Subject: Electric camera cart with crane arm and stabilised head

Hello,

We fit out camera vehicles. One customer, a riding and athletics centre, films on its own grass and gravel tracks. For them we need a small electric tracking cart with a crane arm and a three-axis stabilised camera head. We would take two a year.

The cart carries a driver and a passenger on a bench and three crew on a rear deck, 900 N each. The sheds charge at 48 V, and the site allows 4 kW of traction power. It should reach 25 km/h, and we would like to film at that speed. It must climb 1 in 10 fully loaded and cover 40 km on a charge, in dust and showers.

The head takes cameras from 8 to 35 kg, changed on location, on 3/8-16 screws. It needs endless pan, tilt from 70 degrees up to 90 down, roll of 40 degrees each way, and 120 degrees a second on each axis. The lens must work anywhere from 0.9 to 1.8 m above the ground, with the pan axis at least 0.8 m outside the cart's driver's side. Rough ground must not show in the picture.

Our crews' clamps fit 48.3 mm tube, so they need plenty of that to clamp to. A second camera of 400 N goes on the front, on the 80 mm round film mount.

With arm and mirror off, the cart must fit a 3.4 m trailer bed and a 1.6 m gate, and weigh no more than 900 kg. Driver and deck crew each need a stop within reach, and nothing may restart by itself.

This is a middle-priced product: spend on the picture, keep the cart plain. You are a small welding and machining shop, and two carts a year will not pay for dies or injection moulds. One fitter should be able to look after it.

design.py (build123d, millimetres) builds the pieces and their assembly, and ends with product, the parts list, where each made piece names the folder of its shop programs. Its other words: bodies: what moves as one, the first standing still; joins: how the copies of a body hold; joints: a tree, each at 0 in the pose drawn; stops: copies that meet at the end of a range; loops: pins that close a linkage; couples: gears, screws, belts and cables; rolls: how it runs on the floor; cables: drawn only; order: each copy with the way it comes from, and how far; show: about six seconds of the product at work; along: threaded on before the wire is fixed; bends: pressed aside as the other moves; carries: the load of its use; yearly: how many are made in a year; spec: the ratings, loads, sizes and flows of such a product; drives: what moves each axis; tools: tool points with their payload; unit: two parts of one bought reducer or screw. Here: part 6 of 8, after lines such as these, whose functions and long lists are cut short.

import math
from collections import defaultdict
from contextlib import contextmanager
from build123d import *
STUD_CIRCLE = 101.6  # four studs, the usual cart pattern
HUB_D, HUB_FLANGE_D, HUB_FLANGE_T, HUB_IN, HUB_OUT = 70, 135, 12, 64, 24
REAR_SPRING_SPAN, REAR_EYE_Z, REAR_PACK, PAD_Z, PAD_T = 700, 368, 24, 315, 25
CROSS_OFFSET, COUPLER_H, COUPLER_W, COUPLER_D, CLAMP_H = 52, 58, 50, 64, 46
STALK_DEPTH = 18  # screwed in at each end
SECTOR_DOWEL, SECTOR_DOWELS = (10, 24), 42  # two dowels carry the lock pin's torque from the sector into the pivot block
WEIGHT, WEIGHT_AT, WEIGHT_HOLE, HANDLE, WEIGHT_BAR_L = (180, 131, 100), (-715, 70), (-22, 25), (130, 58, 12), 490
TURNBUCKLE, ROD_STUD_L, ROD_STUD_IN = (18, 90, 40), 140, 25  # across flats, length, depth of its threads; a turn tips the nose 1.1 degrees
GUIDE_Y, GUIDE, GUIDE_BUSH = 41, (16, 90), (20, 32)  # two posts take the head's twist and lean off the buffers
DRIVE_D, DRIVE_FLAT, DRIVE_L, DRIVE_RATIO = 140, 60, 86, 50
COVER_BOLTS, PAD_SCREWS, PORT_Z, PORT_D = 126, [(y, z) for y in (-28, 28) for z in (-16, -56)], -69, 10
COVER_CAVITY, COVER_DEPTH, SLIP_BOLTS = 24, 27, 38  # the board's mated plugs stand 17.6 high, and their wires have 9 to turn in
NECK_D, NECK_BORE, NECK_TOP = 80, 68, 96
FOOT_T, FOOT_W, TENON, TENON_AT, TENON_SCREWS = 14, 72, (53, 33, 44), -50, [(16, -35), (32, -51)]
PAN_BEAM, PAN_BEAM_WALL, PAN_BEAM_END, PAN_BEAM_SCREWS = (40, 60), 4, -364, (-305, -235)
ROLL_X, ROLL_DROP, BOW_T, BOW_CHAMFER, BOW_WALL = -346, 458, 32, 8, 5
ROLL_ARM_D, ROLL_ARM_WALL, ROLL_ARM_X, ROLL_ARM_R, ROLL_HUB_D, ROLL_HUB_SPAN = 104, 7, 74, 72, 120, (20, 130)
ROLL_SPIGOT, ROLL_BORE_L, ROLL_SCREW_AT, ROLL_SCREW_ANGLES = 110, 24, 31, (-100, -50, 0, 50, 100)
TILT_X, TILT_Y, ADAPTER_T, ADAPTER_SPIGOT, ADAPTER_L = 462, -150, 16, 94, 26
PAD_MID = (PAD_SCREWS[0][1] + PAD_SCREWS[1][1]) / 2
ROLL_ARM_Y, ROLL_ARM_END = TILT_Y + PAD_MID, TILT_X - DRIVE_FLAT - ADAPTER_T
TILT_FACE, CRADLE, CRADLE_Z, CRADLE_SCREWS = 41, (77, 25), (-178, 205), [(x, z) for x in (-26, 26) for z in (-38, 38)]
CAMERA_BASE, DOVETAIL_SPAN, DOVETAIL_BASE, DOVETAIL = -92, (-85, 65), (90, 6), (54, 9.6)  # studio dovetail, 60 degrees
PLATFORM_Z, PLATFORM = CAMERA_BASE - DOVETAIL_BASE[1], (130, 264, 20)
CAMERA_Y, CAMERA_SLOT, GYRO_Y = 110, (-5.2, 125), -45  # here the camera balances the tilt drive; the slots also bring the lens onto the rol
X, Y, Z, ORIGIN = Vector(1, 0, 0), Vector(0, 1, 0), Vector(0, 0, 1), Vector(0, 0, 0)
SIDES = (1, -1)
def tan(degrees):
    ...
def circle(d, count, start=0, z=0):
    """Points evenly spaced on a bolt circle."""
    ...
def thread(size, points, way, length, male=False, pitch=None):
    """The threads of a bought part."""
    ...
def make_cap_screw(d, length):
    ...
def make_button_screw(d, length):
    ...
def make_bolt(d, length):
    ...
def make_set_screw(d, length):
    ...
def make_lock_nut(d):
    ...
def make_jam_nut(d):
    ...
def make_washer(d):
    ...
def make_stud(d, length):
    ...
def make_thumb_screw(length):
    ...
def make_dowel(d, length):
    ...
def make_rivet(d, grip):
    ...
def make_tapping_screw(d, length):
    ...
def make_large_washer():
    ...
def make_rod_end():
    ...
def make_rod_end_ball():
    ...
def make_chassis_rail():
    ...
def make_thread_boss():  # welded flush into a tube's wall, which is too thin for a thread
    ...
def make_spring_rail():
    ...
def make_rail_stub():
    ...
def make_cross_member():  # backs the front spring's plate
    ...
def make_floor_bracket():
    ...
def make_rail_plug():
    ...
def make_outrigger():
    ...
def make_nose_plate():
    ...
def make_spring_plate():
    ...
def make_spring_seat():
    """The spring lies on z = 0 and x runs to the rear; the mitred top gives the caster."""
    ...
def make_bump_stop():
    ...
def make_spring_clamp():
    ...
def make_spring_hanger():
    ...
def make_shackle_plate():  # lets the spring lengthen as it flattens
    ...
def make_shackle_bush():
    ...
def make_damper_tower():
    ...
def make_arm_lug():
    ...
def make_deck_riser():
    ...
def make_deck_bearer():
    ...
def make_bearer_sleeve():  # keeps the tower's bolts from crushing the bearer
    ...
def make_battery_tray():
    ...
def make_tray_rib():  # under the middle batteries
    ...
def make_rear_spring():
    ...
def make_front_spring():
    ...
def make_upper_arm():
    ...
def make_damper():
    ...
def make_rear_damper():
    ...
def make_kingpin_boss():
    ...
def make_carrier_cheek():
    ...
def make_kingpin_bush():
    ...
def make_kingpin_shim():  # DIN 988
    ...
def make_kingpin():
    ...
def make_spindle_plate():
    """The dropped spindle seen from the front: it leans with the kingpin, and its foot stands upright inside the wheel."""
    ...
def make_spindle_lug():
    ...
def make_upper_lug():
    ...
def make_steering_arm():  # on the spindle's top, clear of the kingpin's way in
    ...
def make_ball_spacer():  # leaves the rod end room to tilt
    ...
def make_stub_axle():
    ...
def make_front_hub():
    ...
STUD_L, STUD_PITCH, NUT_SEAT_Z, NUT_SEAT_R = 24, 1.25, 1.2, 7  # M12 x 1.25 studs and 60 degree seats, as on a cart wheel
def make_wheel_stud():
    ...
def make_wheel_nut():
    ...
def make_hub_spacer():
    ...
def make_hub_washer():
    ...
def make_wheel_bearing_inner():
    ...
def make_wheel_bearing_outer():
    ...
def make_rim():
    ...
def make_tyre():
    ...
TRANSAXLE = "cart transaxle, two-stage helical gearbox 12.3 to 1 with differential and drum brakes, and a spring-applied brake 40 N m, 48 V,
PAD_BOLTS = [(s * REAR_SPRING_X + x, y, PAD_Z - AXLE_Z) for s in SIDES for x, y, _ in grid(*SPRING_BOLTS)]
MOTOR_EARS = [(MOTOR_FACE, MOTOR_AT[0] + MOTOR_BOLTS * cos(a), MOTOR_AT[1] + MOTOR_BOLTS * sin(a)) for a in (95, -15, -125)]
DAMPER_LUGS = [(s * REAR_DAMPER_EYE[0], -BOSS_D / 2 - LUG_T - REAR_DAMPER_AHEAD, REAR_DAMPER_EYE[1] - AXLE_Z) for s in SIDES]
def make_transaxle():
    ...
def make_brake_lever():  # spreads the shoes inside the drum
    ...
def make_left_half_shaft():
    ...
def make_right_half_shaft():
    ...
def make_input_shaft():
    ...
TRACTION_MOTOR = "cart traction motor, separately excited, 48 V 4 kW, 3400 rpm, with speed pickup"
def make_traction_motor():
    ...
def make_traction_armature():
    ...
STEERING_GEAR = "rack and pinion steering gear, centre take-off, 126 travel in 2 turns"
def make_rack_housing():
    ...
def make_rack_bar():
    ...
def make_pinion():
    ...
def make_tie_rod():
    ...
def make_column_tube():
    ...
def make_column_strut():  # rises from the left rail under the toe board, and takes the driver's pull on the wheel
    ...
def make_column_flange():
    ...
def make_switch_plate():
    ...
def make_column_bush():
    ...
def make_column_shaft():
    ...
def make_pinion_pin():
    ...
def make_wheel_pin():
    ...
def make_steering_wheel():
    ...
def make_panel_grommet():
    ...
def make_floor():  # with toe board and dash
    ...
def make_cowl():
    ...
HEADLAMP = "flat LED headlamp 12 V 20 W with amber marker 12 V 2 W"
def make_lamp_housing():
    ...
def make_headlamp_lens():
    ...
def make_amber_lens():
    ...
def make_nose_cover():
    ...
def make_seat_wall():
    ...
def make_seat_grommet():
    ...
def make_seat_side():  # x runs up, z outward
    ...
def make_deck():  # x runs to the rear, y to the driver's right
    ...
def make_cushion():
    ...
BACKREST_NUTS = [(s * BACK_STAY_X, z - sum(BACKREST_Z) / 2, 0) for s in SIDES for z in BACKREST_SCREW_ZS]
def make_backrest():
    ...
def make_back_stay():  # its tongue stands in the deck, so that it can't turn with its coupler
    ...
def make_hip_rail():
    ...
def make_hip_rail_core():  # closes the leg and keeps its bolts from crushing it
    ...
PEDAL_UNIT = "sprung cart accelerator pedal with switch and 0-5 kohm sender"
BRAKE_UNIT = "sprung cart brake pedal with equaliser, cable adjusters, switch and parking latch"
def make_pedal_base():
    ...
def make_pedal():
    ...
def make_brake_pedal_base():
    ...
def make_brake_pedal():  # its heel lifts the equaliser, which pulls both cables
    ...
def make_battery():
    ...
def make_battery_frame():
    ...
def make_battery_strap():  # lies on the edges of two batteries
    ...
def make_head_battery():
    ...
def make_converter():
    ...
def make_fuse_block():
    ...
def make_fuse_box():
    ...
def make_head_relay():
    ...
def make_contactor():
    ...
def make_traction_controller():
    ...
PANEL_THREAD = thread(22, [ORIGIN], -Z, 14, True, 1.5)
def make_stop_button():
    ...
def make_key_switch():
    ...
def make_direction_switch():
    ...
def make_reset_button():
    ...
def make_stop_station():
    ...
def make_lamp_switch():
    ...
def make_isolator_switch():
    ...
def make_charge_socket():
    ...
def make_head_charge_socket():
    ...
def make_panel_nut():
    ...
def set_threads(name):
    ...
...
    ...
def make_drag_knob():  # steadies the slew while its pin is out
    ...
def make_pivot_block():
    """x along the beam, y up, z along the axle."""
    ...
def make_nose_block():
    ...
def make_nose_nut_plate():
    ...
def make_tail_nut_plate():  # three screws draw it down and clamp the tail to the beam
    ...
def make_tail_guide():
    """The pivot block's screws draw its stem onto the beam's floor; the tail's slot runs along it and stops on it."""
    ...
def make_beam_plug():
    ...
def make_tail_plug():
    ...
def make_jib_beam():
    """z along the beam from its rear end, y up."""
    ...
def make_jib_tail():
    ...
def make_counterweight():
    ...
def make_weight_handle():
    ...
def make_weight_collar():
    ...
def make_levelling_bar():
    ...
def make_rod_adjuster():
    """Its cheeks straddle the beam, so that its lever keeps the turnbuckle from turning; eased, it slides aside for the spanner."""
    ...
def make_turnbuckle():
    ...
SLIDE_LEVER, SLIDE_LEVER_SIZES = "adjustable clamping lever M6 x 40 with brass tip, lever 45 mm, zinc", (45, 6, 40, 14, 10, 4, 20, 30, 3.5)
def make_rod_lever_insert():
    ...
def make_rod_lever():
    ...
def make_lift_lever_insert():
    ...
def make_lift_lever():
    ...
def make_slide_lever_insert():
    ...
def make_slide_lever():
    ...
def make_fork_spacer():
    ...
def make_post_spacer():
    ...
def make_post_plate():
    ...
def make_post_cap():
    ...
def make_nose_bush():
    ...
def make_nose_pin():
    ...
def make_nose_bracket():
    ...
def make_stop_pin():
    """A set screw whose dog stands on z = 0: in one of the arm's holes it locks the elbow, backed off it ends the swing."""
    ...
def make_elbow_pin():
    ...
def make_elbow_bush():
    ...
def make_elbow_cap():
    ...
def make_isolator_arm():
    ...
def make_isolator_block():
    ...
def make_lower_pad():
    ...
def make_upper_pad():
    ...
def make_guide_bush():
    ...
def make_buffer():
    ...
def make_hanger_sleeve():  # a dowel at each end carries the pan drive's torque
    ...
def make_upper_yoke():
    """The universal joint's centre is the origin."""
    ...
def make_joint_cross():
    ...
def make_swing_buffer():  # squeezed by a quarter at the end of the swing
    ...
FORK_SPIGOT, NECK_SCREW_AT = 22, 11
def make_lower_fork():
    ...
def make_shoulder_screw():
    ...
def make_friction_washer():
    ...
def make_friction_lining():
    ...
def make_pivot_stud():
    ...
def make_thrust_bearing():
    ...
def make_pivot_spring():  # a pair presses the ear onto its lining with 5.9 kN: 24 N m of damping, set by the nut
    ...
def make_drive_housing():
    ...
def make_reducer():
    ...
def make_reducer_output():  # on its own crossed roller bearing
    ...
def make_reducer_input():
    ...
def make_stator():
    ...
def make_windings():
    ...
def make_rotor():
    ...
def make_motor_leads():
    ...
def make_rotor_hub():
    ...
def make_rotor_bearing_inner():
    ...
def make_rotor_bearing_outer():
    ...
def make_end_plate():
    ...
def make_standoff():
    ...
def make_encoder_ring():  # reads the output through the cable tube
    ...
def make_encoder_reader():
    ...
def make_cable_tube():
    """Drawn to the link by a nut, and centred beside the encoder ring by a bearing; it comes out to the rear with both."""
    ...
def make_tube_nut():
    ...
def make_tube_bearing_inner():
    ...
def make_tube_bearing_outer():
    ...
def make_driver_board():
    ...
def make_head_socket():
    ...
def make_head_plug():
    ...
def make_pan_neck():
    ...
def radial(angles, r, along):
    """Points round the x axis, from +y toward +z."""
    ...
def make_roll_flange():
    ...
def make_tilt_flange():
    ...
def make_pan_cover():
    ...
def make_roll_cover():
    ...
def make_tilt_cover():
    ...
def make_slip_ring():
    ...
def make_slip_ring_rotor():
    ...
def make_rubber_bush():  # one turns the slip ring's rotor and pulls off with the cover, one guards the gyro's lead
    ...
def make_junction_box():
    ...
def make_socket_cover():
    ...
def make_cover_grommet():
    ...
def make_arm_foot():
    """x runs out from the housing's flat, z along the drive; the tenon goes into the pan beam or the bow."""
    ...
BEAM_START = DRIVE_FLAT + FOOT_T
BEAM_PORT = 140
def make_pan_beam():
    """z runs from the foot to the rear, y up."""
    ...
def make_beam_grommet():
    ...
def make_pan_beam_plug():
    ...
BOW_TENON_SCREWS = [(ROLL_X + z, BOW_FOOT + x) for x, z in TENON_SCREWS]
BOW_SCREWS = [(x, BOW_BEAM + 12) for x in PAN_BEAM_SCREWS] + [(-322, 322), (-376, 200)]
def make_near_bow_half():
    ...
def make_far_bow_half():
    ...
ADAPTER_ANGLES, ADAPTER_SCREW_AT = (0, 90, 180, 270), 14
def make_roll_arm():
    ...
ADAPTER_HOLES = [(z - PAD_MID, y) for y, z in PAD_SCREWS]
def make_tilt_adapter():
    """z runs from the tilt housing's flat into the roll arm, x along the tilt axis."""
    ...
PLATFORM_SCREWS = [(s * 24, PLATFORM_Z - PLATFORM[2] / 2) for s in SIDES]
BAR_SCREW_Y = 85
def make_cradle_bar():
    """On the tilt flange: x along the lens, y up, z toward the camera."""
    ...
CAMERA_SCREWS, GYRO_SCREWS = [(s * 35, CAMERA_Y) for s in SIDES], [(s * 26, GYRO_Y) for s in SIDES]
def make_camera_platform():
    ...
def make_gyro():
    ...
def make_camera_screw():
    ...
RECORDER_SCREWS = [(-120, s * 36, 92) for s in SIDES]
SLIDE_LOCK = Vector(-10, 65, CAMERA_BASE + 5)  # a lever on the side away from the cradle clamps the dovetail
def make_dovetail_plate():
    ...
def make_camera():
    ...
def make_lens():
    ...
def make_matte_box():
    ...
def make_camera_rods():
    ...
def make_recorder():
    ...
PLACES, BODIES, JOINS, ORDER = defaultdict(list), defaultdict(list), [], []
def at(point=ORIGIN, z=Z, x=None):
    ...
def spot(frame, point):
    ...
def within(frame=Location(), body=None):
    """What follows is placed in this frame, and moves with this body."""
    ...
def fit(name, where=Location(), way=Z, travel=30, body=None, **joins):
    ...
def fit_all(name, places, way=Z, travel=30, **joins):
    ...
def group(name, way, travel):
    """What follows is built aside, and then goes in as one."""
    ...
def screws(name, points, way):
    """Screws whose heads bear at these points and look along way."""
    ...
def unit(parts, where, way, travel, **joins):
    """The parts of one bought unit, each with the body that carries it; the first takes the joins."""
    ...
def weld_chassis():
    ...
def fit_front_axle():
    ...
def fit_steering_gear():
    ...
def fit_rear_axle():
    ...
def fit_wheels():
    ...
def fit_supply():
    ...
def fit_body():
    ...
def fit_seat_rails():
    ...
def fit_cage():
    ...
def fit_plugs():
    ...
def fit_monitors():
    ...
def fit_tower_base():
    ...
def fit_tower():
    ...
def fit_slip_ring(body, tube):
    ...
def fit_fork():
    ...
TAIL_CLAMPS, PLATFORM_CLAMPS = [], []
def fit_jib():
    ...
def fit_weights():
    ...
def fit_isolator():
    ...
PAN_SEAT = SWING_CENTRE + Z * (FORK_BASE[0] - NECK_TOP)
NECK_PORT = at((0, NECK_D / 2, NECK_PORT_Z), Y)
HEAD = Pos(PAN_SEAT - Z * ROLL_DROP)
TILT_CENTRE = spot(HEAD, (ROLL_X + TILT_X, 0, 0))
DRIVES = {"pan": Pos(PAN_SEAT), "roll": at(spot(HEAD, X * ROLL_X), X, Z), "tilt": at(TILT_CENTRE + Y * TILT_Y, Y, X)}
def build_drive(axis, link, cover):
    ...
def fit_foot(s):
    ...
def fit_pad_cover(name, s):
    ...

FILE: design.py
def fit_head():
    with group("head", -Z, 40):
        with within(DRIVES["pan"], "pan arm"):
            way = build_drive("pan", "Pan neck", "Pan cover")
            fit_slip_ring("neck", way)
            fit("Head socket", NECK_PORT, Y, 14, "neck")
            screws("Tapping screw 2.9x13", circle(SLIP_BOLTS, 3, 90, -DRIVE_L - COVER_DEPTH - 3), -Z)
            fit_foot(-1)
            beam = fit("Pan beam", at((-BEAM_START, 0, TENON_AT), -X, -Y), -X, 55)
            fit("Beam grommet", at((-BEAM_PORT, 0, TENON_AT - PAN_BEAM[1] / 2), -Z), -Z, 12, snap=beam)
            fit("Pan beam plug", at((PAN_BEAM_END, 0, TENON_AT), -X, Y), -X, 20, press=beam)
            for s in SIDES:
                screws("Button screw M6x16", [(-BEAM_START - x, s * PAN_BEAM[0] / 2, z) for x, z in TENON_SCREWS], Y * s)
        with within(HEAD * at(ORIGIN, -Y, X), "pan arm"):
            fit("Far bow half", way=-Z, travel=40)
        with group("roll drive", -Y, 40), within(DRIVES["roll"], "pan arm"):
            build_drive("roll", "Roll flange", "Roll cover")
            fit_foot(1)
            fit_pad_cover("Junction box", -1)
        with within(HEAD * at(ORIGIN, -Y, X), "pan arm"):
            fit("Near bow half", way=Z, travel=40)
            screws("Cap screw M6x55", [(*p, BOW_T - 7) for p in BOW_SCREWS[:2]], Z)  # through the pan beam
            screws("Cap screw M6x40", [(*p, BOW_T - 7) for p in BOW_SCREWS[2:]], Z)
            for s in SIDES:
                screws("Cap screw M6x20", [(*p, s * (BOW_T - 7)) for p in BOW_TENON_SCREWS], Z * s)
        with within(HEAD * Pos(ROLL_X, 0, 0), "roll arm"):
            fit("Roll arm", way=X)
            for p in radial(ROLL_SCREW_ANGLES, ROLL_HUB_D / 2, ROLL_SCREW_AT):
                screws("Button screw M6x16", [p], Vector(0, p.Y, p.Z))
        with group("tilt drive", X, 35), within(DRIVES["tilt"], "roll arm"):
            build_drive("tilt", "Tilt flange", "Tilt cover")
            fit_pad_cover("Socket cover", 1)
            fit("Cover grommet", at((DRIVE_FLAT + 26, 0, PORT_Z), X), X, 12, snap="Socket cover-1")
            with within(at((-DRIVE_FLAT, 0, PAD_MID), -X, Z)):
                fit("Tilt adapter")
                screws("Cap screw M6x16", [(*p, 8) for p in ADAPTER_HOLES], Z)
        with within(HEAD * Pos(ROLL_X, ROLL_ARM_Y, 0), "roll arm"):
            for p in radial(ADAPTER_ANGLES, ROLL_ARM_D / 2, ROLL_ARM_END - ADAPTER_SCREW_AT):
                screws("Button screw M6x12", [p], Vector(0, p.Y, p.Z))
        with within(Pos(TILT_CENTRE), "cradle"):
            bar = at(Y * (TILT_Y + TILT_FACE), Y, -X)
            with group("cradle", Y, 30):
                fit("Rubber bush", bar * Pos(0, 0, CRADLE[1] - 8), Y, 12, press=fit("Cradle bar", bar))
                screws("Button screw M6x12", [spot(bar, (0, BAR_SCREW_Y, 0))], -Y)
                screws("Cap screw M6x10", [spot(bar, (0, CRADLE_Z[1], CRADLE[1] / 2))], Z)
                with within(body="platform"):
                    fit("Camera platform", Pos(0, 0, PLATFORM_Z), Y)
                    PLATFORM_CLAMPS.extend(screws("Cap screw M8x30", [spot(bar, (*p, 9)) for p in PLATFORM_SCREWS], -Y))
                    fit("Gyro", Pos(0, GYRO_Y, PLATFORM_Z - PLATFORM[2]), -Z)
                    screws("Cap screw M4x12", [(*p, PLATFORM_Z - PLATFORM[2] - 4) for p in GYRO_SCREWS], -Z)
            screws("Cap screw M6x25", [spot(bar, (*p, CRADLE[1] - 10)) for p in CRADLE_SCREWS], Y)
    with within(Pos(PAN_SEAT), "neck"):
        for p in circle(NECK_D, 4, 45, NECK_TOP - NECK_SCREW_AT):
            out = Vector(*p[:2])
            if out.X < 0 and out.Y < 0:
                unit([("Rod lever insert", None), ("Rod lever", None)], at(p, out, Z), out, 20)
            else:
                screws("Button screw M6x16", [p], out)
        fit("Head plug", NECK_PORT, Y, 16)
    with within(Pos(TILT_CENTRE), "platform"):
        with group("camera", Y, 220), within(Pos(0, CAMERA_Y, 0), "camera"):
            camera = fit("Camera")
            fit("Dovetail plate", way=X, travel=210, body="platform")
            flank = DOVETAIL[0] / 2 - (CAMERA_BASE + DOVETAIL[1] - SLIDE_LOCK.Z - 2.4) * tan(30)
            unit([("Slide lever insert", None), ("Slide lever", None)], at((SLIDE_LOCK.X, flank + SLIDE_LEVER_SIZES[2], SLIDE_LOCK.Z), Y, X), Y, 44)
            fit("Recorder", way=-X, travel=140)
            screws("Cap screw M6x20", [Vector(p) + Z * 10 for p in RECORDER_SCREWS], Z)
            fit("Camera rods", way=X, travel=90, clamp=camera)
            fit("Matte box", way=X, clamp=fit("Lens", way=X))
        fit_all("Camera screw", [at((*p, PLATFORM_Z - PLATFORM[2]), -Z) for p in CAMERA_SCREWS], -Z, 40)


for stage in (weld_chassis, fit_front_axle, fit_steering_gear, fit_rear_axle, fit_supply, fit_body, fit_wheels, fit_tower_base, fit_tower, fit_seat_rails,
              fit_cage, fit_plugs, fit_monitors, fit_fork, fit_jib, fit_isolator, fit_head, fit_weights):
    stage()


def copies(name, piece):
    return [where * piece for where in PLACES[name]]


if __name__ == "__main__":
    assembly = Compound(children=[
        *copies("Large washer", make_large_washer()),  # Large washer
        *copies("Rod end", make_rod_end()),  # Rod end
        *copies("Rod end ball", make_rod_end_ball()),  # Rod end ball
        *copies("Chassis rail", make_chassis_rail()),  # Chassis rail
        *copies("Thread boss", make_thread_boss()),  # Thread boss
        *copies("Spring rail", make_spring_rail()),  # Spring rail
        *copies("Rail stub", make_rail_stub()),  # Rail stub
        *copies("Cross member", make_cross_member()),  # Cross member
        *copies("Floor bracket", make_floor_bracket()),  # Floor bracket
        *copies("Rail plug", make_rail_plug()),  # Rail plug
        *copies("Outrigger", make_outrigger()),  # Outrigger
        *copies("Nose plate", make_nose_plate()),  # Nose plate
        *copies("Spring plate", make_spring_plate()),  # Spring plate
        *copies("Spring seat", make_spring_seat()),  # Spring seat
        *copies("Bump stop", make_bump_stop()),  # Bump stop
        *copies("Spring clamp", make_spring_clamp()),  # Spring clamp
        *copies("Spring hanger", make_spring_hanger()),  # Spring hanger
        *copies("Shackle plate", make_shackle_plate()),  # Shackle plate
        *copies("Shackle bush", make_shackle_bush()),  # Shackle bush
        *copies("Damper tower", make_damper_tower()),  # Damper tower
        *copies("Arm lug", make_arm_lug()),  # Arm lug
        *copies("Deck riser", make_deck_riser()),  # Deck riser
        *copies("Deck bearer", make_deck_bearer()),  # Deck bearer
        *copies("Bearer sleeve", make_bearer_sleeve()),  # Bearer sleeve
        *copies("Battery tray", make_battery_tray()),  # Battery tray
        *copies("Tray rib", make_tray_rib()),  # Tray rib
        *copies("Rear spring", make_rear_spring()),  # Rear spring
        *copies("Front spring", make_front_spring()),  # Front spring
        *copies("Upper arm", make_upper_arm()),  # Upper arm
        *copies("Damper", make_damper()),  # Damper
        *copies("Rear damper", make_rear_damper()),  # Rear damper
        *copies("Kingpin boss", make_kingpin_boss()),  # Kingpin boss
        *copies("Carrier cheek", make_carrier_cheek()),  # Carrier cheek
        *copies("Kingpin bush", make_kingpin_bush()),  # Kingpin bush
        *copies("Kingpin shim", make_kingpin_shim()),  # Kingpin shim
        *copies("Kingpin", make_kingpin()),  # Kingpin
        *copies("Spindle plate", make_spindle_plate()),  # Spindle plate
        *copies("Spindle lug", make_spindle_lug()),  # Spindle lug
        *copies("Upper lug", make_upper_lug()),  # Upper lug
        *copies("Steering arm", make_steering_arm()),  # Steering arm
        *copies("Ball spacer", make_ball_spacer()),  # Ball spacer
        *copies("Stub axle", make_stub_axle()),  # Stub axle
        *copies("Front hub", make_front_hub()),  # Front hub
        *copies("Wheel stud", make_wheel_stud()),  # Wheel stud
        *copies("Wheel nut", make_wheel_nut()),  # Wheel nut
        *copies("Hub spacer", make_hub_spacer()),  # Hub spacer
        *copies("Hub washer", make_hub_washer()),  # Hub washer
        *copies("Wheel bearing inner", make_wheel_bearing_inner()),  # Wheel bearing inner
        *copies("Wheel bearing outer", make_wheel_bearing_outer()),  # Wheel bearing outer
        *copies("Rim", make_rim()),  # Rim
        *copies("Tyre", make_tyre()),  # Tyre
        *copies("Transaxle", make_transaxle()),  # Transaxle
        *copies("Left half shaft", make_left_half_shaft()),  # Left half shaft
        *copies("Right half shaft", make_right_half_shaft()),  # Right half shaft
        *copies("Brake lever", make_brake_lever()),  # Brake lever
        *copies("Input shaft", make_input_shaft()),  # Input shaft
        *copies("Traction motor", make_traction_motor()),  # Traction motor
        *copies("Traction armature", make_traction_armature()),  # Traction armature
        *copies("Rack housing", make_rack_housing()),  # Rack housing
        *copies("Rack bar", make_rack_bar()),  # Rack bar
        *copies("Pinion", make_pinion()),  # Pinion
        *copies("Tie rod", make_tie_rod()),  # Tie rod
        *copies("Column tube", make_column_tube()),  # Column tube
        *copies("Column strut", make_column_strut()),  # Column strut
        *copies("Column flange", make_column_flange()),  # Column flange
        *copies("Switch plate", make_switch_plate()),  # Switch plate
        *copies("Column bush", make_column_bush()),  # Column bush
        *copies("Column shaft", make_column_shaft()),  # Column shaft
        *copies("Pinion pin", make_pinion_pin()),  # Pinion pin
        *copies("Wheel pin", make_wheel_pin()),  # Wheel pin
        *copies("Steering wheel", make_steering_wheel()),  # Steering wheel
        *copies("Panel grommet", make_panel_grommet()),  # Panel grommet
        *copies("Floor", make_floor()),  # Floor
        *copies("Cowl", make_cowl()),  # Cowl
        *copies("Lamp housing", make_lamp_housing()),  # Lamp housing
        *copies("Headlamp lens", make_headlamp_lens()),  # Headlamp lens
        *copies("Amber lens", make_amber_lens()),  # Amber lens
        *copies("Nose cover", make_nose_cover()),  # Nose cover
        *copies("Seat wall", make_seat_wall()),  # Seat wall
        *copies("Seat side", make_seat_side()),  # Seat side
        *copies("Seat grommet", make_seat_grommet()),  # Seat grommet
        *copies("Deck", make_deck()),  # Deck
        *copies("Cushion", make_cushion()),  # Cushion
        *copies("Backrest", make_backrest()),  # Backrest
        *copies("Back stay", make_back_stay()),  # Back stay
        *copies("Hip rail", make_hip_rail()),  # Hip rail
        *copies("Hip rail core", make_hip_rail_core()),  # Hip rail core
        *copies("Pedal base", make_pedal_base()),  # Pedal base
        *copies("Pedal", make_pedal()),  # Pedal
        *copies("Brake pedal base", make_brake_pedal_base()),  # Brake pedal base
        *copies("Brake pedal", make_brake_pedal()),  # Brake pedal
        *copies("Battery", make_battery()),  # Battery
        *copies("Battery frame", make_battery_frame()),  # Battery frame
        *copies("Battery strap", make_battery_strap()),  # Battery strap
        *copies("Head battery", make_head_battery()),  # Head battery
        *copies("Converter", make_converter()),  # Converter
        *copies("Fuse block", make_fuse_block()),  # Fuse block
        *copies("Fuse box", make_fuse_box()),  # Fuse box
        *copies("Head relay", make_head_relay()),  # Head relay
        *copies("Contactor", make_contactor()),  # Contactor
        *copies("Traction controller", make_traction_controller()),  # Traction controller
        *copies("Stop button", make_stop_button()),  # Stop button
        *copies("Stop station", make_stop_station()),  # Stop station
        *copies("Key switch", make_key_switch()),  # Key switch
        *copies("Direction switch", make_direction_switch()),  # Direction switch
        *copies("Reset button", make_reset_button()),  # Reset button
        *copies("Lamp switch", make_lamp_switch()),  # Lamp switch
        *copies("Isolator switch", make_isolator_switch()),  # Isolator switch
        *copies("Charge socket", make_charge_socket()),  # Charge socket
        *copies("Head charge socket", make_head_charge_socket()),  # Head charge socket
        *copies("Panel nut", make_panel_nut()),  # Panel nut
        *copies("Elbow", make_elbow()),  # Elbow
        *copies("Tee", make_tee()),  # Tee
        *copies("Post tee", make_post_tee()),  # Post tee
        *copies("Low brace tee", make_low_brace_tee()),  # Low brace tee
        *copies("High brace tee", make_high_brace_tee()),  # High brace tee
        *copies("Crossover", make_crossover()),  # Crossover
        *copies("Base flange", make_base_flange()),  # Base flange
        *copies("Half coupler", make_half_coupler()),  # Half coupler
        *copies("Rail clamp", make_rail_clamp()),  # Rail clamp
        *copies("Double coupler", make_double_coupler()),  # Double coupler
        *copies("Tommy screw", make_tommy_screw()),  # Tommy screw
        *copies("Tube plug", make_tube_plug()),  # Tube plug
        *copies("Hoop rail", make_hoop_rail()),  # Hoop rail
        *copies("Hoop end", make_hoop_end()),  # Hoop end
        *copies("Upright", make_upright()),  # Upright
        *copies("Low bar", make_low_bar()),  # Low bar
        *copies("Fore rail", make_fore_rail()),  # Fore rail
        *copies("Cross rail", make_cross_rail()),  # Cross rail
        *copies("Cowl rail", make_cowl_rail()),  # Cowl rail
        *copies("Dash rail", make_dash_rail()),  # Dash rail
        *copies("Dash stub", make_dash_stub()),  # Dash stub
        *copies("Front post", make_front_post()),  # Front post
        *copies("Sill", make_sill()),  # Sill
        *copies("Side brace", make_side_brace()),  # Side brace
        *copies("Rear post", make_rear_post()),  # Rear post
        *copies("Rear rail", make_rear_rail()),  # Rear rail
        *copies("Seat rail", make_seat_rail()),  # Seat rail
        *copies("Seat post", make_seat_post()),  # Seat post
        *copies("Bumper channel", make_bumper_channel()),  # Bumper channel
        *copies("Mounting plate", make_mounting_plate()),  # Mounting plate
        *copies("Mounting boss", make_mounting_boss()),  # Mounting boss
        *copies("Case top", make_case_top()),  # Case top
        *copies("Case floor", make_case_floor()),  # Case floor
        *copies("Case plate", make_case_plate()),  # Case plate
        *copies("Case side", make_case_side()),  # Case side
        *copies("Long edging", make_long_edging()),  # Long edging
        *copies("Short edging", make_short_edging()),  # Short edging

        *copies("Case latch", make_case_latch()),  # Case latch
        *copies("Foam frame", make_foam_frame()),  # Foam frame
        *copies("Monitor", make_monitor()),  # Monitor
        *copies("Monitor mask", make_monitor_mask()),  # Monitor mask
        *copies("Driver monitor", make_driver_monitor()),  # Driver monitor
        *copies("Video receiver", make_video_receiver()),  # Video receiver
        *copies("Console", make_console()),  # Console
        *copies("Mirror swivel", make_mirror_swivel()),  # Mirror swivel
        *copies("Mirror stalk", make_mirror_stalk()),  # Mirror stalk
        *copies("Mirror", make_mirror()),  # Mirror
        *copies("Long chord", make_long_chord()),  # Long chord
        *copies("Short chord", make_short_chord()),  # Short chord
        *copies("Rung", make_rung()),  # Rung
        *copies("Long diagonal", make_long_diagonal()),  # Long diagonal
        *copies("Short diagonal", make_short_diagonal()),  # Short diagonal
        *copies("Truss spigot", make_truss_spigot()),  # Truss spigot
        *copies("Half spigot", make_half_spigot()),  # Half spigot
        *copies("Truss pin", make_truss_pin()),  # Truss pin
        *copies("Tower base", make_tower_base()),  # Tower base
        *copies("Tower top", make_tower_top()),  # Tower top
        *copies("Slew cup", make_slew_cup()),  # Slew cup
        *copies("Slew cone", make_slew_cone()),  # Slew cone
        *copies("Slew spindle", make_slew_spindle()),  # Slew spindle
        *copies("Slew nut", make_slew_nut()),  # Slew nut
        *copies("Index body", make_index_body()),  # Index body
        *copies("Index pin", make_index_pin()),  # Index pin
        *copies("Slew cover", make_slew_cover()),  # Slew cover
        *copies("Slew housing", make_slew_housing()),  # Slew housing
        *copies("Fork cheek", make_fork_cheek()),  # Fork cheek
        *copies("Lock cheek", make_lock_cheek()),  # Lock cheek
        *copies("Lead tube", make_lead_tube()),  # Lead tube
        *copies("Drag lining", make_drag_lining()),  # Drag lining
        *copies("Brake sector", make_brake_sector()),  # Brake sector
        *copies("Sector nut", make_sector_nut()),  # Sector nut
        *copies("Lever washer", make_lever_washer()),  # Lever washer
        *copies("Lever spring", make_lever_spring()),  # Lever spring
        *copies("Lift bearing inner", make_lift_bearing_inner()),  # Lift bearing inner
        *copies("Lift bearing outer", make_lift_bearing_outer()),  # Lift bearing outer
        *copies("Arm switch", make_arm_switch()),  # Arm switch
        *copies("Switch nut", make_switch_nut()),  # Switch nut
        *copies("Lift axle", make_lift_axle()),  # Lift axle
        *copies("Axle spacer", make_axle_spacer()),  # Axle spacer
        *copies("Axle disc", make_axle_disc()),  # Axle disc
        *copies("Drag knob", make_drag_knob()),  # Drag knob
        *copies("Drag pad", make_drag_pad()),  # Drag pad
        *copies("Pivot block", make_pivot_block()),  # Pivot block
        *copies("Nose block", make_nose_block()),  # Nose block
        *copies("Nose nut plate", make_nose_nut_plate()),  # Nose nut plate
        *copies("Tail nut plate", make_tail_nut_plate()),  # Tail nut plate
        *copies("Tail guide", make_tail_guide()),  # Tail guide
        *copies("Beam plug", make_beam_plug()),  # Beam plug
        *copies("Tail plug", make_tail_plug()),  # Tail plug
        *copies("Jib beam", make_jib_beam()),  # Jib beam
        *copies("Jib tail", make_jib_tail()),  # Jib tail
        *copies("Counterweight", make_counterweight()),  # Counterweight
        *copies("Weight handle", make_weight_handle()),  # Weight handle
        *copies("Weight collar", make_weight_collar()),  # Weight collar
        *copies("Levelling bar", make_levelling_bar()),  # Levelling bar
        *copies("Rod adjuster", make_rod_adjuster()),  # Rod adjuster
        *copies("Turnbuckle", make_turnbuckle()),  # Turnbuckle
        *copies("Left-hand stud", make_stud(12, ROD_STUD_L)),  # Left-hand stud
        *copies("Rod lever insert", make_rod_lever_insert()),  # Rod lever insert
        *copies("Rod lever", make_rod_lever()),  # Rod lever
        *copies("Lift lever insert", make_lift_lever_insert()),  # Lift lever insert
        *copies("Lift lever", make_lift_lever()),  # Lift lever
        *copies("Fork spacer", make_fork_spacer()),  # Fork spacer
        *copies("Post spacer", make_post_spacer()),  # Post spacer
        *copies("Post plate", make_post_plate()),  # Post plate
        *copies("Post cap", make_post_cap()),  # Post cap
        *copies("Nose bush", make_nose_bush()),  # Nose bush
        *copies("Nose pin", make_nose_pin()),  # Nose pin
        *copies("Nose bracket", make_nose_bracket()),  # Nose bracket
        *copies("Stop pin", make_stop_pin()),  # Stop pin
        *copies("Elbow pin", make_elbow_pin()),  # Elbow pin
        *copies("Elbow bush", make_elbow_bush()),  # Elbow bush
        *copies("Elbow cap", make_elbow_cap()),  # Elbow cap
        *copies("Isolator arm", make_isolator_arm()),  # Isolator arm
        *copies("Isolator block", make_isolator_block()),  # Isolator block
        *copies("Lower pad", make_lower_pad()),  # Lower pad
        *copies("Upper pad", make_upper_pad()),  # Upper pad
        *copies("Guide bush", make_guide_bush()),  # Guide bush
        *copies("Buffer", make_buffer()),  # Buffer
        *copies("Hanger sleeve", make_hanger_sleeve()),  # Hanger sleeve
        *copies("Upper yoke", make_upper_yoke()),  # Upper yoke
        *copies("Joint cross", make_joint_cross()),  # Joint cross
        *copies("Swing buffer", make_swing_buffer()),  # Swing buffer
        *copies("Lower fork", make_lower_fork()),  # Lower fork
        *copies("Shoulder screw", make_shoulder_screw()),  # Shoulder screw
        *copies("Friction washer", make_friction_washer()),  # Friction washer
        *copies("Friction lining", make_friction_lining()),  # Friction lining
        *copies("Pivot stud", make_pivot_stud()),  # Pivot stud
        *copies("Thrust bearing", make_thrust_bearing()),  # Thrust bearing
        *copies("Pivot spring", make_pivot_spring()),  # Pivot spring
        *copies("Drive housing", make_drive_housing()),  # Drive housing
        *copies("Reducer", make_reducer()),  # Reducer
        *copies("Reducer output", make_reducer_output()),  # Reducer output
        *copies("Reducer input", make_reducer_input()),  # Reducer input
        *copies("Stator", make_stator()),  # Stator
        *copies("Windings", make_windings()),  # Windings
        *copies("Rotor", make_rotor()),  # Rotor
        *copies("Motor leads", make_motor_leads()),  # Motor leads
        *copies("Rotor hub", make_rotor_hub()),  # Rotor hub
        *copies("Rotor bearing inner", make_rotor_bearing_inner()),  # Rotor bearing inner
        *copies("Rotor bearing outer", make_rotor_bearing_outer()),  # Rotor bearing outer
        *copies("End plate", make_end_plate()),  # End plate
        *copies("Standoff", make_standoff()),  # Standoff
        *copies("Encoder ring", make_encoder_ring()),  # Encoder ring
        *copies("Encoder reader", make_encoder_reader()),  # Encoder reader
        *copies("Cable tube", make_cable_tube()),  # Cable tube
        *copies("Tube nut", make_tube_nut()),  # Tube nut
        *copies("Tube bearing inner", make_tube_bearing_inner()),  # Tube bearing inner
        *copies("Tube bearing outer", make_tube_bearing_outer()),  # Tube bearing outer
        *copies("Driver board", make_driver_board()),  # Driver board
        *copies("Head socket", make_head_socket()),  # Head socket
        *copies("Head plug", make_head_plug()),  # Head plug
        *copies("Pan neck", make_pan_neck()),  # Pan neck
        *copies("Roll flange", make_roll_flange()),  # Roll flange
        *copies("Tilt flange", make_tilt_flange()),  # Tilt flange
        *copies("Pan cover", make_pan_cover()),  # Pan cover
        *copies("Roll cover", make_roll_cover()),  # Roll cover
        *copies("Tilt cover", make_tilt_cover()),  # Tilt cover
        *copies("Slip ring", make_slip_ring()),  # Slip ring
        *copies("Slip ring rotor", make_slip_ring_rotor()),  # Slip ring rotor
        *copies("Rubber bush", make_rubber_bush()),  # Rubber bush
        *copies("Junction box", make_junction_box()),  # Junction box
        *copies("Socket cover", make_socket_cover()),  # Socket cover
        *copies("Cover grommet", make_cover_grommet()),  # Cover grommet
        *copies("Arm foot", make_arm_foot()),  # Arm foot
        *copies("Pan beam", make_pan_beam()),  # Pan beam
        *copies("Beam grommet", make_beam_grommet()),  # Beam grommet
        *copies("Pan beam plug", make_pan_beam_plug()),  # Pan beam plug
        *copies("Near bow half", make_near_bow_half()),  # Near bow half
        *copies("Far bow half", make_far_bow_half()),  # Far bow half
        *copies("Roll arm", make_roll_arm()),  # Roll arm
        *copies("Tilt adapter", make_tilt_adapter()),  # Tilt adapter
        *copies("Cradle bar", make_cradle_bar()),  # Cradle bar
        *copies("Camera platform", make_camera_platform()),  # Camera platform
        *copies("Gyro", make_gyro()),  # Gyro
        *copies("Camera screw", make_camera_screw()),  # Camera screw
        *copies("Dovetail plate", make_dovetail_plate()),  # Dovetail plate
        *copies("Slide lever insert", make_slide_lever_insert()),  # Slide lever insert
        *copies("Slide lever", make_slide_lever()),  # Slide lever
        *copies("Camera", make_camera()),  # Camera
        *copies("Lens", make_lens()),  # Lens
        *copies("Matte box", make_matte_box()),  # Matte box
        *copies("Camera rods", make_camera_rods()),  # Camera rods
        *copies("Recorder", make_recorder()),  # Recorder
        *copies("Bolt M6x16", make_bolt(6, 16)),  # Bolt M6x16
        *copies("Bolt M6x40", make_bolt(6, 40)),  # Bolt M6x40
        *copies("Bolt M10x25", make_bolt(10, 25)),  # Bolt M10x25
        *copies("Bolt M10x30", make_bolt(10, 30)),  # Bolt M10x30
        *copies("Bolt M10x45", make_bolt(10, 45)),  # Bolt M10x45
        *copies("Bolt M10x55", make_bolt(10, 55)),  # Bolt M10x55
        *copies("Bolt M10x80", make_bolt(10, 80)),  # Bolt M10x80
        *copies("Bolt M12x35", make_bolt(12, 35)),  # Bolt M12x35
        *copies("Bolt M12x55", make_bolt(12, 55)),  # Bolt M12x55
        *copies("Bolt M12x80", make_bolt(12, 80)),  # Bolt M12x80
        *copies("Bolt M12x90", make_bolt(12, 90)),  # Bolt M12x90
        *copies("Bolt M12x100", make_bolt(12, 100)),  # Bolt M12x100
        *copies("Bolt M12x110", make_bolt(12, 110)),  # Bolt M12x110
        *copies("Bolt M12x150", make_bolt(12, 150)),  # Bolt M12x150
        *copies("Bolt M12x160", make_bolt(12, 160)),  # Bolt M12x160
        *copies("Button screw M6x12", make_button_screw(6, 12)),  # Button screw M6x12
        *copies("Button screw M6x16", make_button_screw(6, 16)),  # Button screw M6x16
        *copies("Button screw M6x20", make_button_screw(6, 20)),  # Button screw M6x20
        *copies("Button screw M6x25", make_button_screw(6, 25)),  # Button screw M6x25
        *copies("Button screw M10x20", make_button_screw(10, 20)),  # Button screw M10x20
        *copies("Button screw M10x25", make_button_screw(10, 25)),  # Button screw M10x25
        *copies("Cap screw M3x8", make_cap_screw(3, 8)),  # Cap screw M3x8
        *copies("Cap screw M3x12", make_cap_screw(3, 12)),  # Cap screw M3x12
        *copies("Cap screw M4x8", make_cap_screw(4, 8)),  # Cap screw M4x8
        *copies("Cap screw M4x12", make_cap_screw(4, 12)),  # Cap screw M4x12
        *copies("Cap screw M4x16", make_cap_screw(4, 16)),  # Cap screw M4x16
        *copies("Cap screw M4x20", make_cap_screw(4, 20)),  # Cap screw M4x20
        *copies("Cap screw M6x10", make_cap_screw(6, 10)),  # Cap screw M6x10
        *copies("Cap screw M6x16", make_cap_screw(6, 16)),  # Cap screw M6x16
        *copies("Cap screw M6x20", make_cap_screw(6, 20)),  # Cap screw M6x20
        *copies("Cap screw M6x25", make_cap_screw(6, 25)),  # Cap screw M6x25
        *copies("Cap screw M6x40", make_cap_screw(6, 40)),  # Cap screw M6x40
        *copies("Cap screw M6x55", make_cap_screw(6, 55)),  # Cap screw M6x55
        *copies("Cap screw M8x20", make_cap_screw(8, 20)),  # Cap screw M8x20
        *copies("Cap screw M8x25", make_cap_screw(8, 25)),  # Cap screw M8x25
        *copies("Cap screw M8x30", make_cap_screw(8, 30)),  # Cap screw M8x30
        *copies("Cap screw M8x40", make_cap_screw(8, 40)),  # Cap screw M8x40
        *copies("Cap screw M8x45", make_cap_screw(8, 45)),  # Cap screw M8x45
        *copies("Cap screw M8x70", make_cap_screw(8, 70)),  # Cap screw M8x70
        *copies("Cap screw M10x20", make_cap_screw(10, 20)),  # Cap screw M10x20
        *copies("Cap screw M10x25", make_cap_screw(10, 25)),  # Cap screw M10x25
        *copies("Cap screw M10x30", make_cap_screw(10, 30)),  # Cap screw M10x30
        *copies("Cap screw M10x35", make_cap_screw(10, 35)),  # Cap screw M10x35
        *copies("Cap screw M12x35", make_cap_screw(12, 35)),  # Cap screw M12x35
        *copies("Cap screw M16x110", make_cap_screw(16, 110)),  # Cap screw M16x110
        *copies("Dowel 6x20", make_dowel(6, 20)),  # Dowel 6x20
        *copies("Dowel 10x24", make_dowel(*SECTOR_DOWEL)),  # Dowel 10x24
        *copies("Dowel 10x45", make_dowel(10, 45)),  # Dowel 10x45
        *copies("Dowel 16x90", make_dowel(*GUIDE)),  # Dowel 16x90
        *copies("Jam nut M10", make_jam_nut(10)),  # Jam nut M10
        *copies("Jam nut M12", make_jam_nut(12)),  # Jam nut M12
        *copies("Jam nut M20", make_jam_nut(20)),  # Jam nut M20
        *copies("Lock nut M4", make_lock_nut(4)),  # Lock nut M4
        *copies("Lock nut M6", make_lock_nut(6)),  # Lock nut M6
        *copies("Lock nut M12", make_lock_nut(12)),  # Lock nut M12
        *copies("Lock nut M16", make_lock_nut(16)),  # Lock nut M16
        *copies("Rivet 4x6", make_rivet(4, 6)),  # Rivet 4x6
        *copies("Rivet 4x11", make_rivet(4, 11)),  # Rivet 4x11
        *copies("Set screw M6x6", make_set_screw(6, 6)),  # Set screw M6x6
        *copies("Set screw M6x12", make_set_screw(6, 12)),  # Set screw M6x12
        *copies("Set screw M12x12", make_set_screw(12, 12)),  # Set screw M12x12
        *copies("Stud M6x310", make_stud(6, 310)),  # Stud M6x310
        *copies("Stud M12x140", make_stud(12, ROD_STUD_L)),  # Stud M12x140
        *copies("Stud M20x490", make_stud(20, WEIGHT_BAR_L)),  # Stud M20x490
        *copies("Tapping screw 2.9x9.5", make_tapping_screw(2.9, 9.5)),  # Tapping screw 2.9x9.5
        *copies("Tapping screw 2.9x13", make_tapping_screw(2.9, 13)),  # Tapping screw 2.9x13
        *copies("Thumb screw M6x20", make_thumb_screw(20)),  # Thumb screw M6x20
        *copies("Washer M6", make_washer(6)),  # Washer M6
        *copies("Washer M12", make_washer(12)),  # Washer M12
    ])


STEEL = "mild steel S235"
S355 = "structural steel S355"
C45 = "steel C45"
ALLOY_STEEL = "alloy steel 42CrMo4"
HARD_ALU = "aluminium 7075-T6"
FREE_STEEL = "free-cutting steel 11SMnPb30"
STAINLESS = "stainless steel 303"
ALU = "aluminium 6061-T6"
ALU_SHEET = "aluminium 5052-H32"
ALU_PROFILE = "aluminium 6063-T6"
CAST_ALU = "aluminium A356"
ACETAL = "acetal (POM)"
ABS = "ABS"
PA12 = "PA12"
PLYWOOD = "plywood"
FOAM = "foam"
FR4 = "FR4"


def made(folder, material, finish, threads=None):
    return {"folder": folder, "material": material, "finish": finish, **({"threads": threads} if threads else {})}


def bought(name, material, finish, grams, threads=None):
    return {"bought": name, "material": material, "finish": finish, "grams": grams, **({"threads": threads} if threads else {})}


PIECES = {
    "Large washer": bought("large or penny washer ISO7093 M6, 18 x 1.6, zinc steel", "zinc steel", "zinc steel", 2.8),
    "Rod end": bought("rod end M12, male, right-hand, bore 12, 19 kN", "zinc steel", "zinc steel", 59, thread(12, [(0, 0, -54)], Z, 33, True)),
    "Rod end ball": bought("rod end M12, male, right-hand, bore 12, 19 kN", "bearing steel", "chrome", 26),
    "Chassis rail": made("chassis_rail", STEEL, "black paint"),
    "Thread boss": made("thread_boss", STEEL, "black paint"),
    "Spring rail": made("spring_rail", STEEL, "black paint"),
    "Rail stub": made("rail_stub", STEEL, "black paint"),
    "Cross member": made("cross_member", STEEL, "black paint"),
    "Floor bracket": made("floor_bracket", STEEL, "black paint"),
    "Rail plug": bought("ribbed plastic plug for tube 80 x 50 x 3", "ldpe", "black plastic", 18),
    "Outrigger": made("outrigger", STEEL, "black paint"),
    "Nose plate": made("nose_plate", STEEL, "black paint"),
    "Spring plate": made("spring_plate", STEEL, "black paint"),
    "Spring seat": made("spring_seat", STEEL, "black paint"),
    "Bump stop": bought("rubber bump stop 50 x 50 with steel foot, for M6", "rubber on steel", "black rubber", 95),
    "Spring clamp": made("spring_clamp", STEEL, "zinc steel"),
    "Spring hanger": made("spring_hanger", STEEL, "black paint"),
    "Shackle plate": made("shackle_plate", STEEL, "zinc steel"),
    "Shackle bush": bought("rubber and steel bush 12 x 25 x 55", "steel", "zinc steel", 110),
    "Damper tower": made("damper_tower", STEEL, "black paint"),
    "Arm lug": made("arm_lug", STEEL, "black paint"),
    "Deck riser": made("deck_riser", STEEL, "black paint"),
    "Deck bearer": made("deck_bearer", STEEL, "black paint"),
    "Bearer sleeve": made("bearer_sleeve", STEEL, "black paint"),
    "Battery tray": made("battery_tray", STEEL, "black paint"),
    "Tray rib": made("tray_rib", STEEL, "black paint"),
    "Rear spring": bought("cart leaf spring, 4 leaves 50 x 6 with centre bolt, 700 between bushed eyes, 116 N/mm", "spring steel", "black paint", 4900),
    "Front spring": bought("transverse cart leaf spring, 4 leaves 50 x 5 with centre bolt, 530 between bushed eyes, 90 N/mm a side", "spring steel", "black paint", 3300),
    "Upper arm": bought("cart A-arm with rubber bushes, 100 x 130", "steel", "black paint", 900),
    "Damper": bought("cart shock absorber, 281 between eyes as loaded, with a bump rubber that meets after 20", "steel", "black paint", 850),
    "Rear damper": bought("cart shock absorber, 253 between eyes as loaded", "steel", "black paint", 800),
    "Kingpin boss": made("kingpin_boss", STEEL, "black paint"),
    "Carrier cheek": made("carrier_cheek", STEEL, "black paint"),
    "Kingpin bush": bought("flanged sintered bush 20 x 26 x 20, flange 32 x 3", "sintered bronze", "brass", 34),
    "Kingpin shim": bought("shim ring DIN 988 20 x 28 x 1, chosen from 0.2 to 2 at assembly", "steel", "steel", 2.4),
    "Kingpin": made("kingpin", C45, "steel"),
    "Spindle plate": made("spindle_plate", S355, "black paint"),
    "Spindle lug": made("spindle_lug", S355, "black paint"),
    "Upper lug": made("upper_lug", S355, "black paint"),
    "Steering arm": made("steering_arm", S355, "black paint"),
    "Ball spacer": made("ball_spacer", FREE_STEEL, "zinc steel"),
    "Stub axle": made("stub_axle", S355, "steel"),
    "Front hub": made("front_hub", ALU, "aluminium"),
    "Wheel stud": bought("press-in wheel stud M12x1.25 x 36, knurl 13, class 10.9", "alloy steel", "zinc steel", 42, thread(12, [Z * -11], -Z, HUB_FLANGE_T + STUD_L - 11, True, STUD_PITCH)),
    "Wheel nut": bought("wheel nut M12x1.25, 60 degree cone, 19 across flats", "steel", "zinc steel", 21, thread(12, [ORIGIN], Z, 16, pitch=STUD_PITCH)),
    "Hub spacer": made("hub_spacer", FREE_STEEL, "steel"),
    "Hub washer": made("hub_washer", FREE_STEEL, "steel"),
    "Wheel bearing inner": {"bought": "BEARING 6205"},
    "Wheel bearing outer": {"bought": "BEARING 6205"},
    "Rim": bought("cart wheel 12 x 7 with 22.5 x 10-12 all-terrain tyre, 4 on 101.6", "steel", "#77756e paint", 5200),
    "Tyre": bought("cart wheel 12 x 7 with 22.5 x 10-12 all-terrain tyre, 4 on 101.6", "rubber", "#262624 rubber", 8500),
    "Transaxle": bought(TRANSAXLE, "aluminium", "#55565a paint", 20500, thread(10, PAD_BOLTS, -Z, PAD_T) + thread(8, MOTOR_EARS, -X, 15) + thread(12, DAMPER_LUGS, Y, 16)),
    "Left half shaft": bought(TRANSAXLE, "steel", "dark grey paint", 7500, thread(12, circle(STUD_CIRCLE, 4, 45), Z, STUD_L, True, STUD_PITCH)),
    "Right half shaft": bought(TRANSAXLE, "steel", "dark grey paint", 4500, thread(12, circle(STUD_CIRCLE, 4, 45), Z, STUD_L, True, STUD_PITCH)),
    "Brake lever": bought(TRANSAXLE, "steel", "zinc steel", 50),
    "Input shaft": bought(TRANSAXLE, "steel", "steel", 1000),
    "Traction motor": bought(TRACTION_MOTOR, "steel", "black paint", 17000),
    "Traction armature": bought(TRACTION_MOTOR, "steel", "copper", 8000),
    "Rack housing": bought(STEERING_GEAR, "aluminium", "dark grey paint", 1500),
    "Rack bar": bought(STEERING_GEAR, "steel", "steel", 1200),
    "Pinion": bought(STEERING_GEAR, "steel", "steel", 180),
    "Tie rod": made("tie_rod", FREE_STEEL, "zinc steel"),
    "Column tube": made("column_tube", STEEL, "black paint"),
    "Column strut": made("column_strut", STEEL, "black paint"),
    "Column flange": made("column_flange", STEEL, "black paint"),
    "Switch plate": made("switch_plate", STEEL, "black paint"),
    "Column bush": made("column_bush", ACETAL, "black plastic"),
    "Column shaft": made("column_shaft", FREE_STEEL, "steel"),
    "Pinion pin": bought("slotted spring pin ISO 8752 5 x 20", "spring steel", "blackened steel", 2),
    "Wheel pin": bought("slotted spring pin ISO 8752 5 x 50", "spring steel", "blackened steel", 5),
    "Steering wheel": bought("three-spoke steering wheel 355, bore 20", "polyurethane on steel", "black plastic", 1400),
    "Panel grommet": bought("barbed push-in grommet, hole 40, bore 32, wall 4", "rubber", "black rubber", 6),
    "Floor": made("floor", ALU_SHEET, "black paint"),
    "Cowl": made("cowl", ABS, "#2b2c2d plastic"),
    "Lamp housing": bought(HEADLAMP, "polypropylene", "black plastic", 250),
    "Headlamp lens": bought(HEADLAMP, "polycarbonate", "#dfe2e6 plastic", 120),
    "Amber lens": bought(HEADLAMP, "polycarbonate", "#f08a14 plastic", 25),
    "Nose cover": made("nose_cover", PA12, "#303234 plastic"),
    "Seat wall": made("seat_wall", ALU_SHEET, "black paint"),
    "Seat side": made("seat_side", ALU_SHEET, "black paint"),
    "Seat grommet": bought("barbed push-in grommet, hole 14, bore 8, wall 3", "rubber", "black rubber", 1),
    "Deck": made("deck", ALU_SHEET, "aluminium"),
    "Cushion": bought("cart bench cushion 1000 x 586, vinyl and foam on plywood", "vinyl", "#7d2a68 plastic", 7500),
    "Backrest": bought("cart bench backrest 880 x 263, vinyl and foam on plywood with tee nuts", "vinyl", "#7d2a68 plastic", 3800, thread(8, BACKREST_NUTS, Z, 16)),
    "Back stay": made("back_stay", S355, "black paint"),
    "Hip rail": made("hip_rail", STEEL, "black paint"),
    "Hip rail core": made("hip_rail_core", ALU, "aluminium"),
    "Pedal base": bought(PEDAL_UNIT, "steel", "black paint", 500),
    "Pedal": bought(PEDAL_UNIT, "steel", "black rubber", 400),
    "Brake pedal base": bought(BRAKE_UNIT, "steel", "black paint", 700),
    "Brake pedal": bought(BRAKE_UNIT, "steel", "black rubber", 750),
    "Battery": bought("deep-cycle lead-acid battery 8 V 170 Ah, BCI group GC8", "lead, polypropylene", "dark grey plastic", 29000),
    "Battery frame": made("battery_frame", STEEL, "black paint"),
    "Battery strap": made("battery_strap", STEEL, "zinc steel"),
    "Head battery": bought("lithium iron phosphate battery 24 V 30 Ah, 60 A, with protection and thermistor", "lithium cells", "blue plastic", 7000),
    "Converter": bought("DC converter 48 V to 12 V 25 A, fused", "aluminium", "aluminium", 900),
    "Fuse block": bought("bolt-down fuse 300 A 48 V in its holder", "polyamide", "black plastic", 200),
    "Fuse box": bought("blade fuse box 58 V, 8 ways: converter 10 A, control 5 A, charge 25 A, head 30 A, head charge 15 A, console 2 A, lamps 7.5 A, monitors 7.5 A", "polyamide", "black plastic", 180),
    "Head relay": bought("DC relay 48 V coil, 40 A, with a holding contact", "polyamide", "black plastic", 120),
    "Contactor": bought("main contactor 48 V coil, 400 A", "steel", "zinc steel", 600),
    "Traction controller": bought("traction motor controller 48 V 300 A with regeneration, two speed modes, brake output and charger interlock", "aluminium", "black plastic", 2700),
    "Stop button": bought("emergency stop button 22 mm, 40 mm head, twist release, 1 NC", "pa6", "red plastic", 60, PANEL_THREAD),
    "Stop station": bought("emergency stop station, 40 mm head, twist release, 1 NC, box with M10 stud", "pa6", "red plastic", 180, CLAMP_STUD),
    "Key switch": bought("panel key switch 22 mm, three positions: off, rigged, run", "pa6", "chrome", 60, PANEL_THREAD),
    "Direction switch": bought("panel selector switch 22 mm, reverse, neutral, forward", "pa6", "black plastic", 45, PANEL_THREAD),
    "Reset button": bought("panel push button 22 mm, 1 NO", "pa6", "blue plastic", 40, PANEL_THREAD),
    "Lamp switch": bought("panel selector switch 22 mm, 12 V 10 A", "pa6", "black plastic", 40, PANEL_THREAD),
    "Isolator switch": bought("battery isolator 48 V 300 A, 22 mm neck", "pa6", "red plastic", 250, PANEL_THREAD),
    "Charge socket": bought("charging socket 48 V 20 A with interlock contact, 22 mm", "pa6", "black plastic", 50, PANEL_THREAD),
    "Head charge socket": bought("charging socket 24 V 10 A, keyed unlike the 48 V one, 22 mm", "pa6", "black plastic", 45, PANEL_THREAD),
    "Panel nut": bought("hex lock nut M22x1.5, 26 across flats, 3 high", "brass", "nickel", 5, thread(22, [ORIGIN], Z, 3, pitch=1.5)),
    "Elbow": bought("slip-on tube fitting, 90 degree elbow for 48.3 tube", "cast aluminium", "#b4b5b0 paint", 420, set_threads("Elbow")),
    "Tee": bought("slip-on tube fitting, single socket tee for 48.3 tube", "cast aluminium", "#b4b5b0 paint", 360, set_threads("Tee")),
    "Post tee": bought("slip-on tube fitting, 55 degree tee for 48.3 tube", "cast aluminium", "#b4b5b0 paint", 480, set_threads("Post tee")),
    "Low brace tee": bought("slip-on tube fitting, 30 degree tee for 48.3 tube", "cast aluminium", "#b4b5b0 paint", 640, set_threads("Low brace tee")),
    "High brace tee": bought("slip-on tube fitting, 60 degree tee for 48.3 tube", "cast aluminium", "#b4b5b0 paint", 460, set_threads("High brace tee")),
    "Crossover": bought("slip-on tube fitting, 90 degree crossover for 48.3 tube", "cast aluminium", "#b4b5b0 paint", 300, set_threads("Crossover")),
    "Base flange": bought("slip-on tube fitting, base flange for 48.3 tube", "cast aluminium", "#b4b5b0 paint", 380, set_threads("Base flange")),
    "Half coupler": bought("half coupler, clamp for 48.3 tube, M10 foot, 500 kg", "aluminium", "aluminium", 480, collar_threads(COUPLER_H)),
    "Rail clamp": bought("low tube clamp for 48.3 tube, M10 foot", "aluminium", "black paint", 420, collar_threads(CLAMP_H)),
    "Double coupler": bought("right-angle double coupler, clamp for 48.3 tube", "aluminium", "aluminium", 850, thread(10, [COUPLER_BOLT - X * 28], -X, 10) + thread(10, [SECOND_COLLAR.from_local_coords(COUPLER_BOLT - X * 28)], X, 10)),
    "Tommy screw": bought("tommy screw M10 x 45", "steel", "chrome", 90, thread(10, [ORIGIN], -Z, 45, True)),
    "Tube plug": bought("ribbed plastic plug for 48.3 x 4 tube", "ldpe", "black plastic", 9),
    "Hoop rail": made("hoop_rail", ALU, "aluminium"),
    "Hoop end": made("hoop_end", ALU, "aluminium"),
    "Upright": made("upright", ALU, "aluminium"),
    "Low bar": made("low_bar", ALU, "#d9c21c paint"),
    "Fore rail": made("fore_rail", ALU, "aluminium"),
    "Cross rail": made("cross_rail", ALU, "aluminium"),
    "Cowl rail": made("cowl_rail", ALU, "aluminium"),
    "Dash rail": made("dash_rail", ALU, "aluminium"),
    "Dash stub": made("dash_stub", ALU, "aluminium"),
    "Front post": made("front_post", ALU, "aluminium"),
    "Sill": made("sill", ALU, "aluminium"),
    "Side brace": made("side_brace", ALU, "aluminium"),
    "Rear post": made("rear_post", ALU, "aluminium"),
    "Rear rail": made("rear_rail", ALU, "aluminium"),
    "Seat rail": made("seat_rail", ALU, "aluminium"),
    "Seat post": made("seat_post", ALU, "aluminium"),
    "Bumper channel": made("bumper_channel", ALU, "aluminium"),
    "Mounting plate": made("mounting_plate", ALU, "aluminium"),
    "Mounting boss": made("mounting_boss", STAINLESS, "#c9b99a stainless steel"),
    "Case top": made("case_top", PLYWOOD, "#5c584c paint"),
    "Case floor": made("case_floor", PLYWOOD, "#5c584c paint"),
    "Case plate": made("case_plate", STEEL, "black paint"),
    "Case side": made("case_side", PLYWOOD, "#5c584c paint"),
    "Long edging": made("long_edging", ALU_PROFILE, "aluminium"),
    "Short edging": made("short_edging", ALU_PROFILE, "aluminium"),
    "Case latch": bought("butterfly latch for flight cases, 70 x 60", "zinc steel", "zinc steel", 110),
    "Foam frame": made("foam_frame", FOAM, "#3b3a36 plastic"),
    "Monitor": bought("17 inch field monitor 12 V 40 W with battery plate", "steel, glass", "black plastic", 7000),
    "Monitor mask": made("monitor_mask", FOAM, "#51474f plastic"),
    "Driver monitor": bought("7 inch monitor 12 V 10 W with hood, battery and M10 stud", "plastic", "#33363a plastic", 1100, CLAMP_STUD),
    "Video receiver": bought("wireless video receiver 12 V 8 W on a jointed arm with M10 stud", "aluminium", "black plastic", 900, CLAMP_STUD),
    "Console": bought("joystick console for a three-axis head, 24 V 5 W", "aluminium", "black plastic", 2600),
    "Mirror swivel": bought("mirror swivel, M10 stud and M10 socket", "zinc", "black paint", 160, thread(10, [ORIGIN], -X, 14, True) + thread(10, [SWIVEL_SOCKET], -Z, 20)),
    "Mirror stalk": made("mirror_stalk", STEEL, "black paint", thread(10, [ORIGIN], Z, 28, True) + thread(10, [STALK_PATH[-1]], -STALK_WAY, 28, True)),
    "Mirror": bought("rear-view mirror 146 x 102, M10 socket", "plastic, glass", "#2c2d2d plastic", 260, thread(10, [STALK_WAY * -STALK_DEPTH], STALK_WAY, 20)),
    "Long chord": made("long_chord", ALU, "aluminium"),
    "Short chord": made("short_chord", ALU, "aluminium"),
    "Rung": made("rung", ALU, "aluminium"),
    "Long diagonal": made("long_diagonal", ALU, "aluminium"),
    "Short diagonal": made("short_diagonal", ALU, "aluminium"),
    "Truss spigot": made("truss_spigot", ALU, "aluminium"),
    "Half spigot": made("half_spigot", ALU, "aluminium"),
    "Truss pin": bought("slotted spring pin ISO 8752 8 x 50, heavy duty, 42.76 kN", "spring steel", "oiled spring steel", 11.179),
    "Tower base": made("tower_base", ALU, "aluminium"),
    "Tower top": made("tower_top", ALU, "aluminium"),
    "Slew cup": bought(TAPER_BEARING, "bearing steel 100Cr6", "ground steel", 139),
    "Slew cone": bought(TAPER_BEARING, "bearing steel 100Cr6", "ground steel", 281),
    "Slew spindle": made("slew_spindle", C45, "steel"),
    "Slew nut": bought("self-locking slotted nut GUK M35 x 1.5, 50 x 11", "steel", "zinc steel", 70, thread(35, [ORIGIN], Z, 11, pitch=1.5)),
    "Index body": bought(INDEX_PLUNGER, "zinc steel", "zinc steel", 66, thread(20, [Z * -1], -Z, INDEX_THREAD - 1, True, 1.5)),
    "Index pin": bought(INDEX_PLUNGER, "steel pin, blackened, with a pa6 knob", "black", 66),
    "Slew cover": made("slew_cover", ALU_SHEET, "#6f93bd paint"),
    "Slew housing": made("slew_housing", ALU, "#6f93bd paint"),
    "Fork cheek": made("fork_cheek", ALU, "#8fb0d4 paint"),
    "Lock cheek": made("lock_cheek", ALU, "#8fb0d4 paint"),
    "Lead tube": made("lead_tube", ALU, "aluminium"),
    "Drag lining": bought("woven friction disc 30 x 10.5 x 1", "friction lining", "#4a4038 plastic", 1),
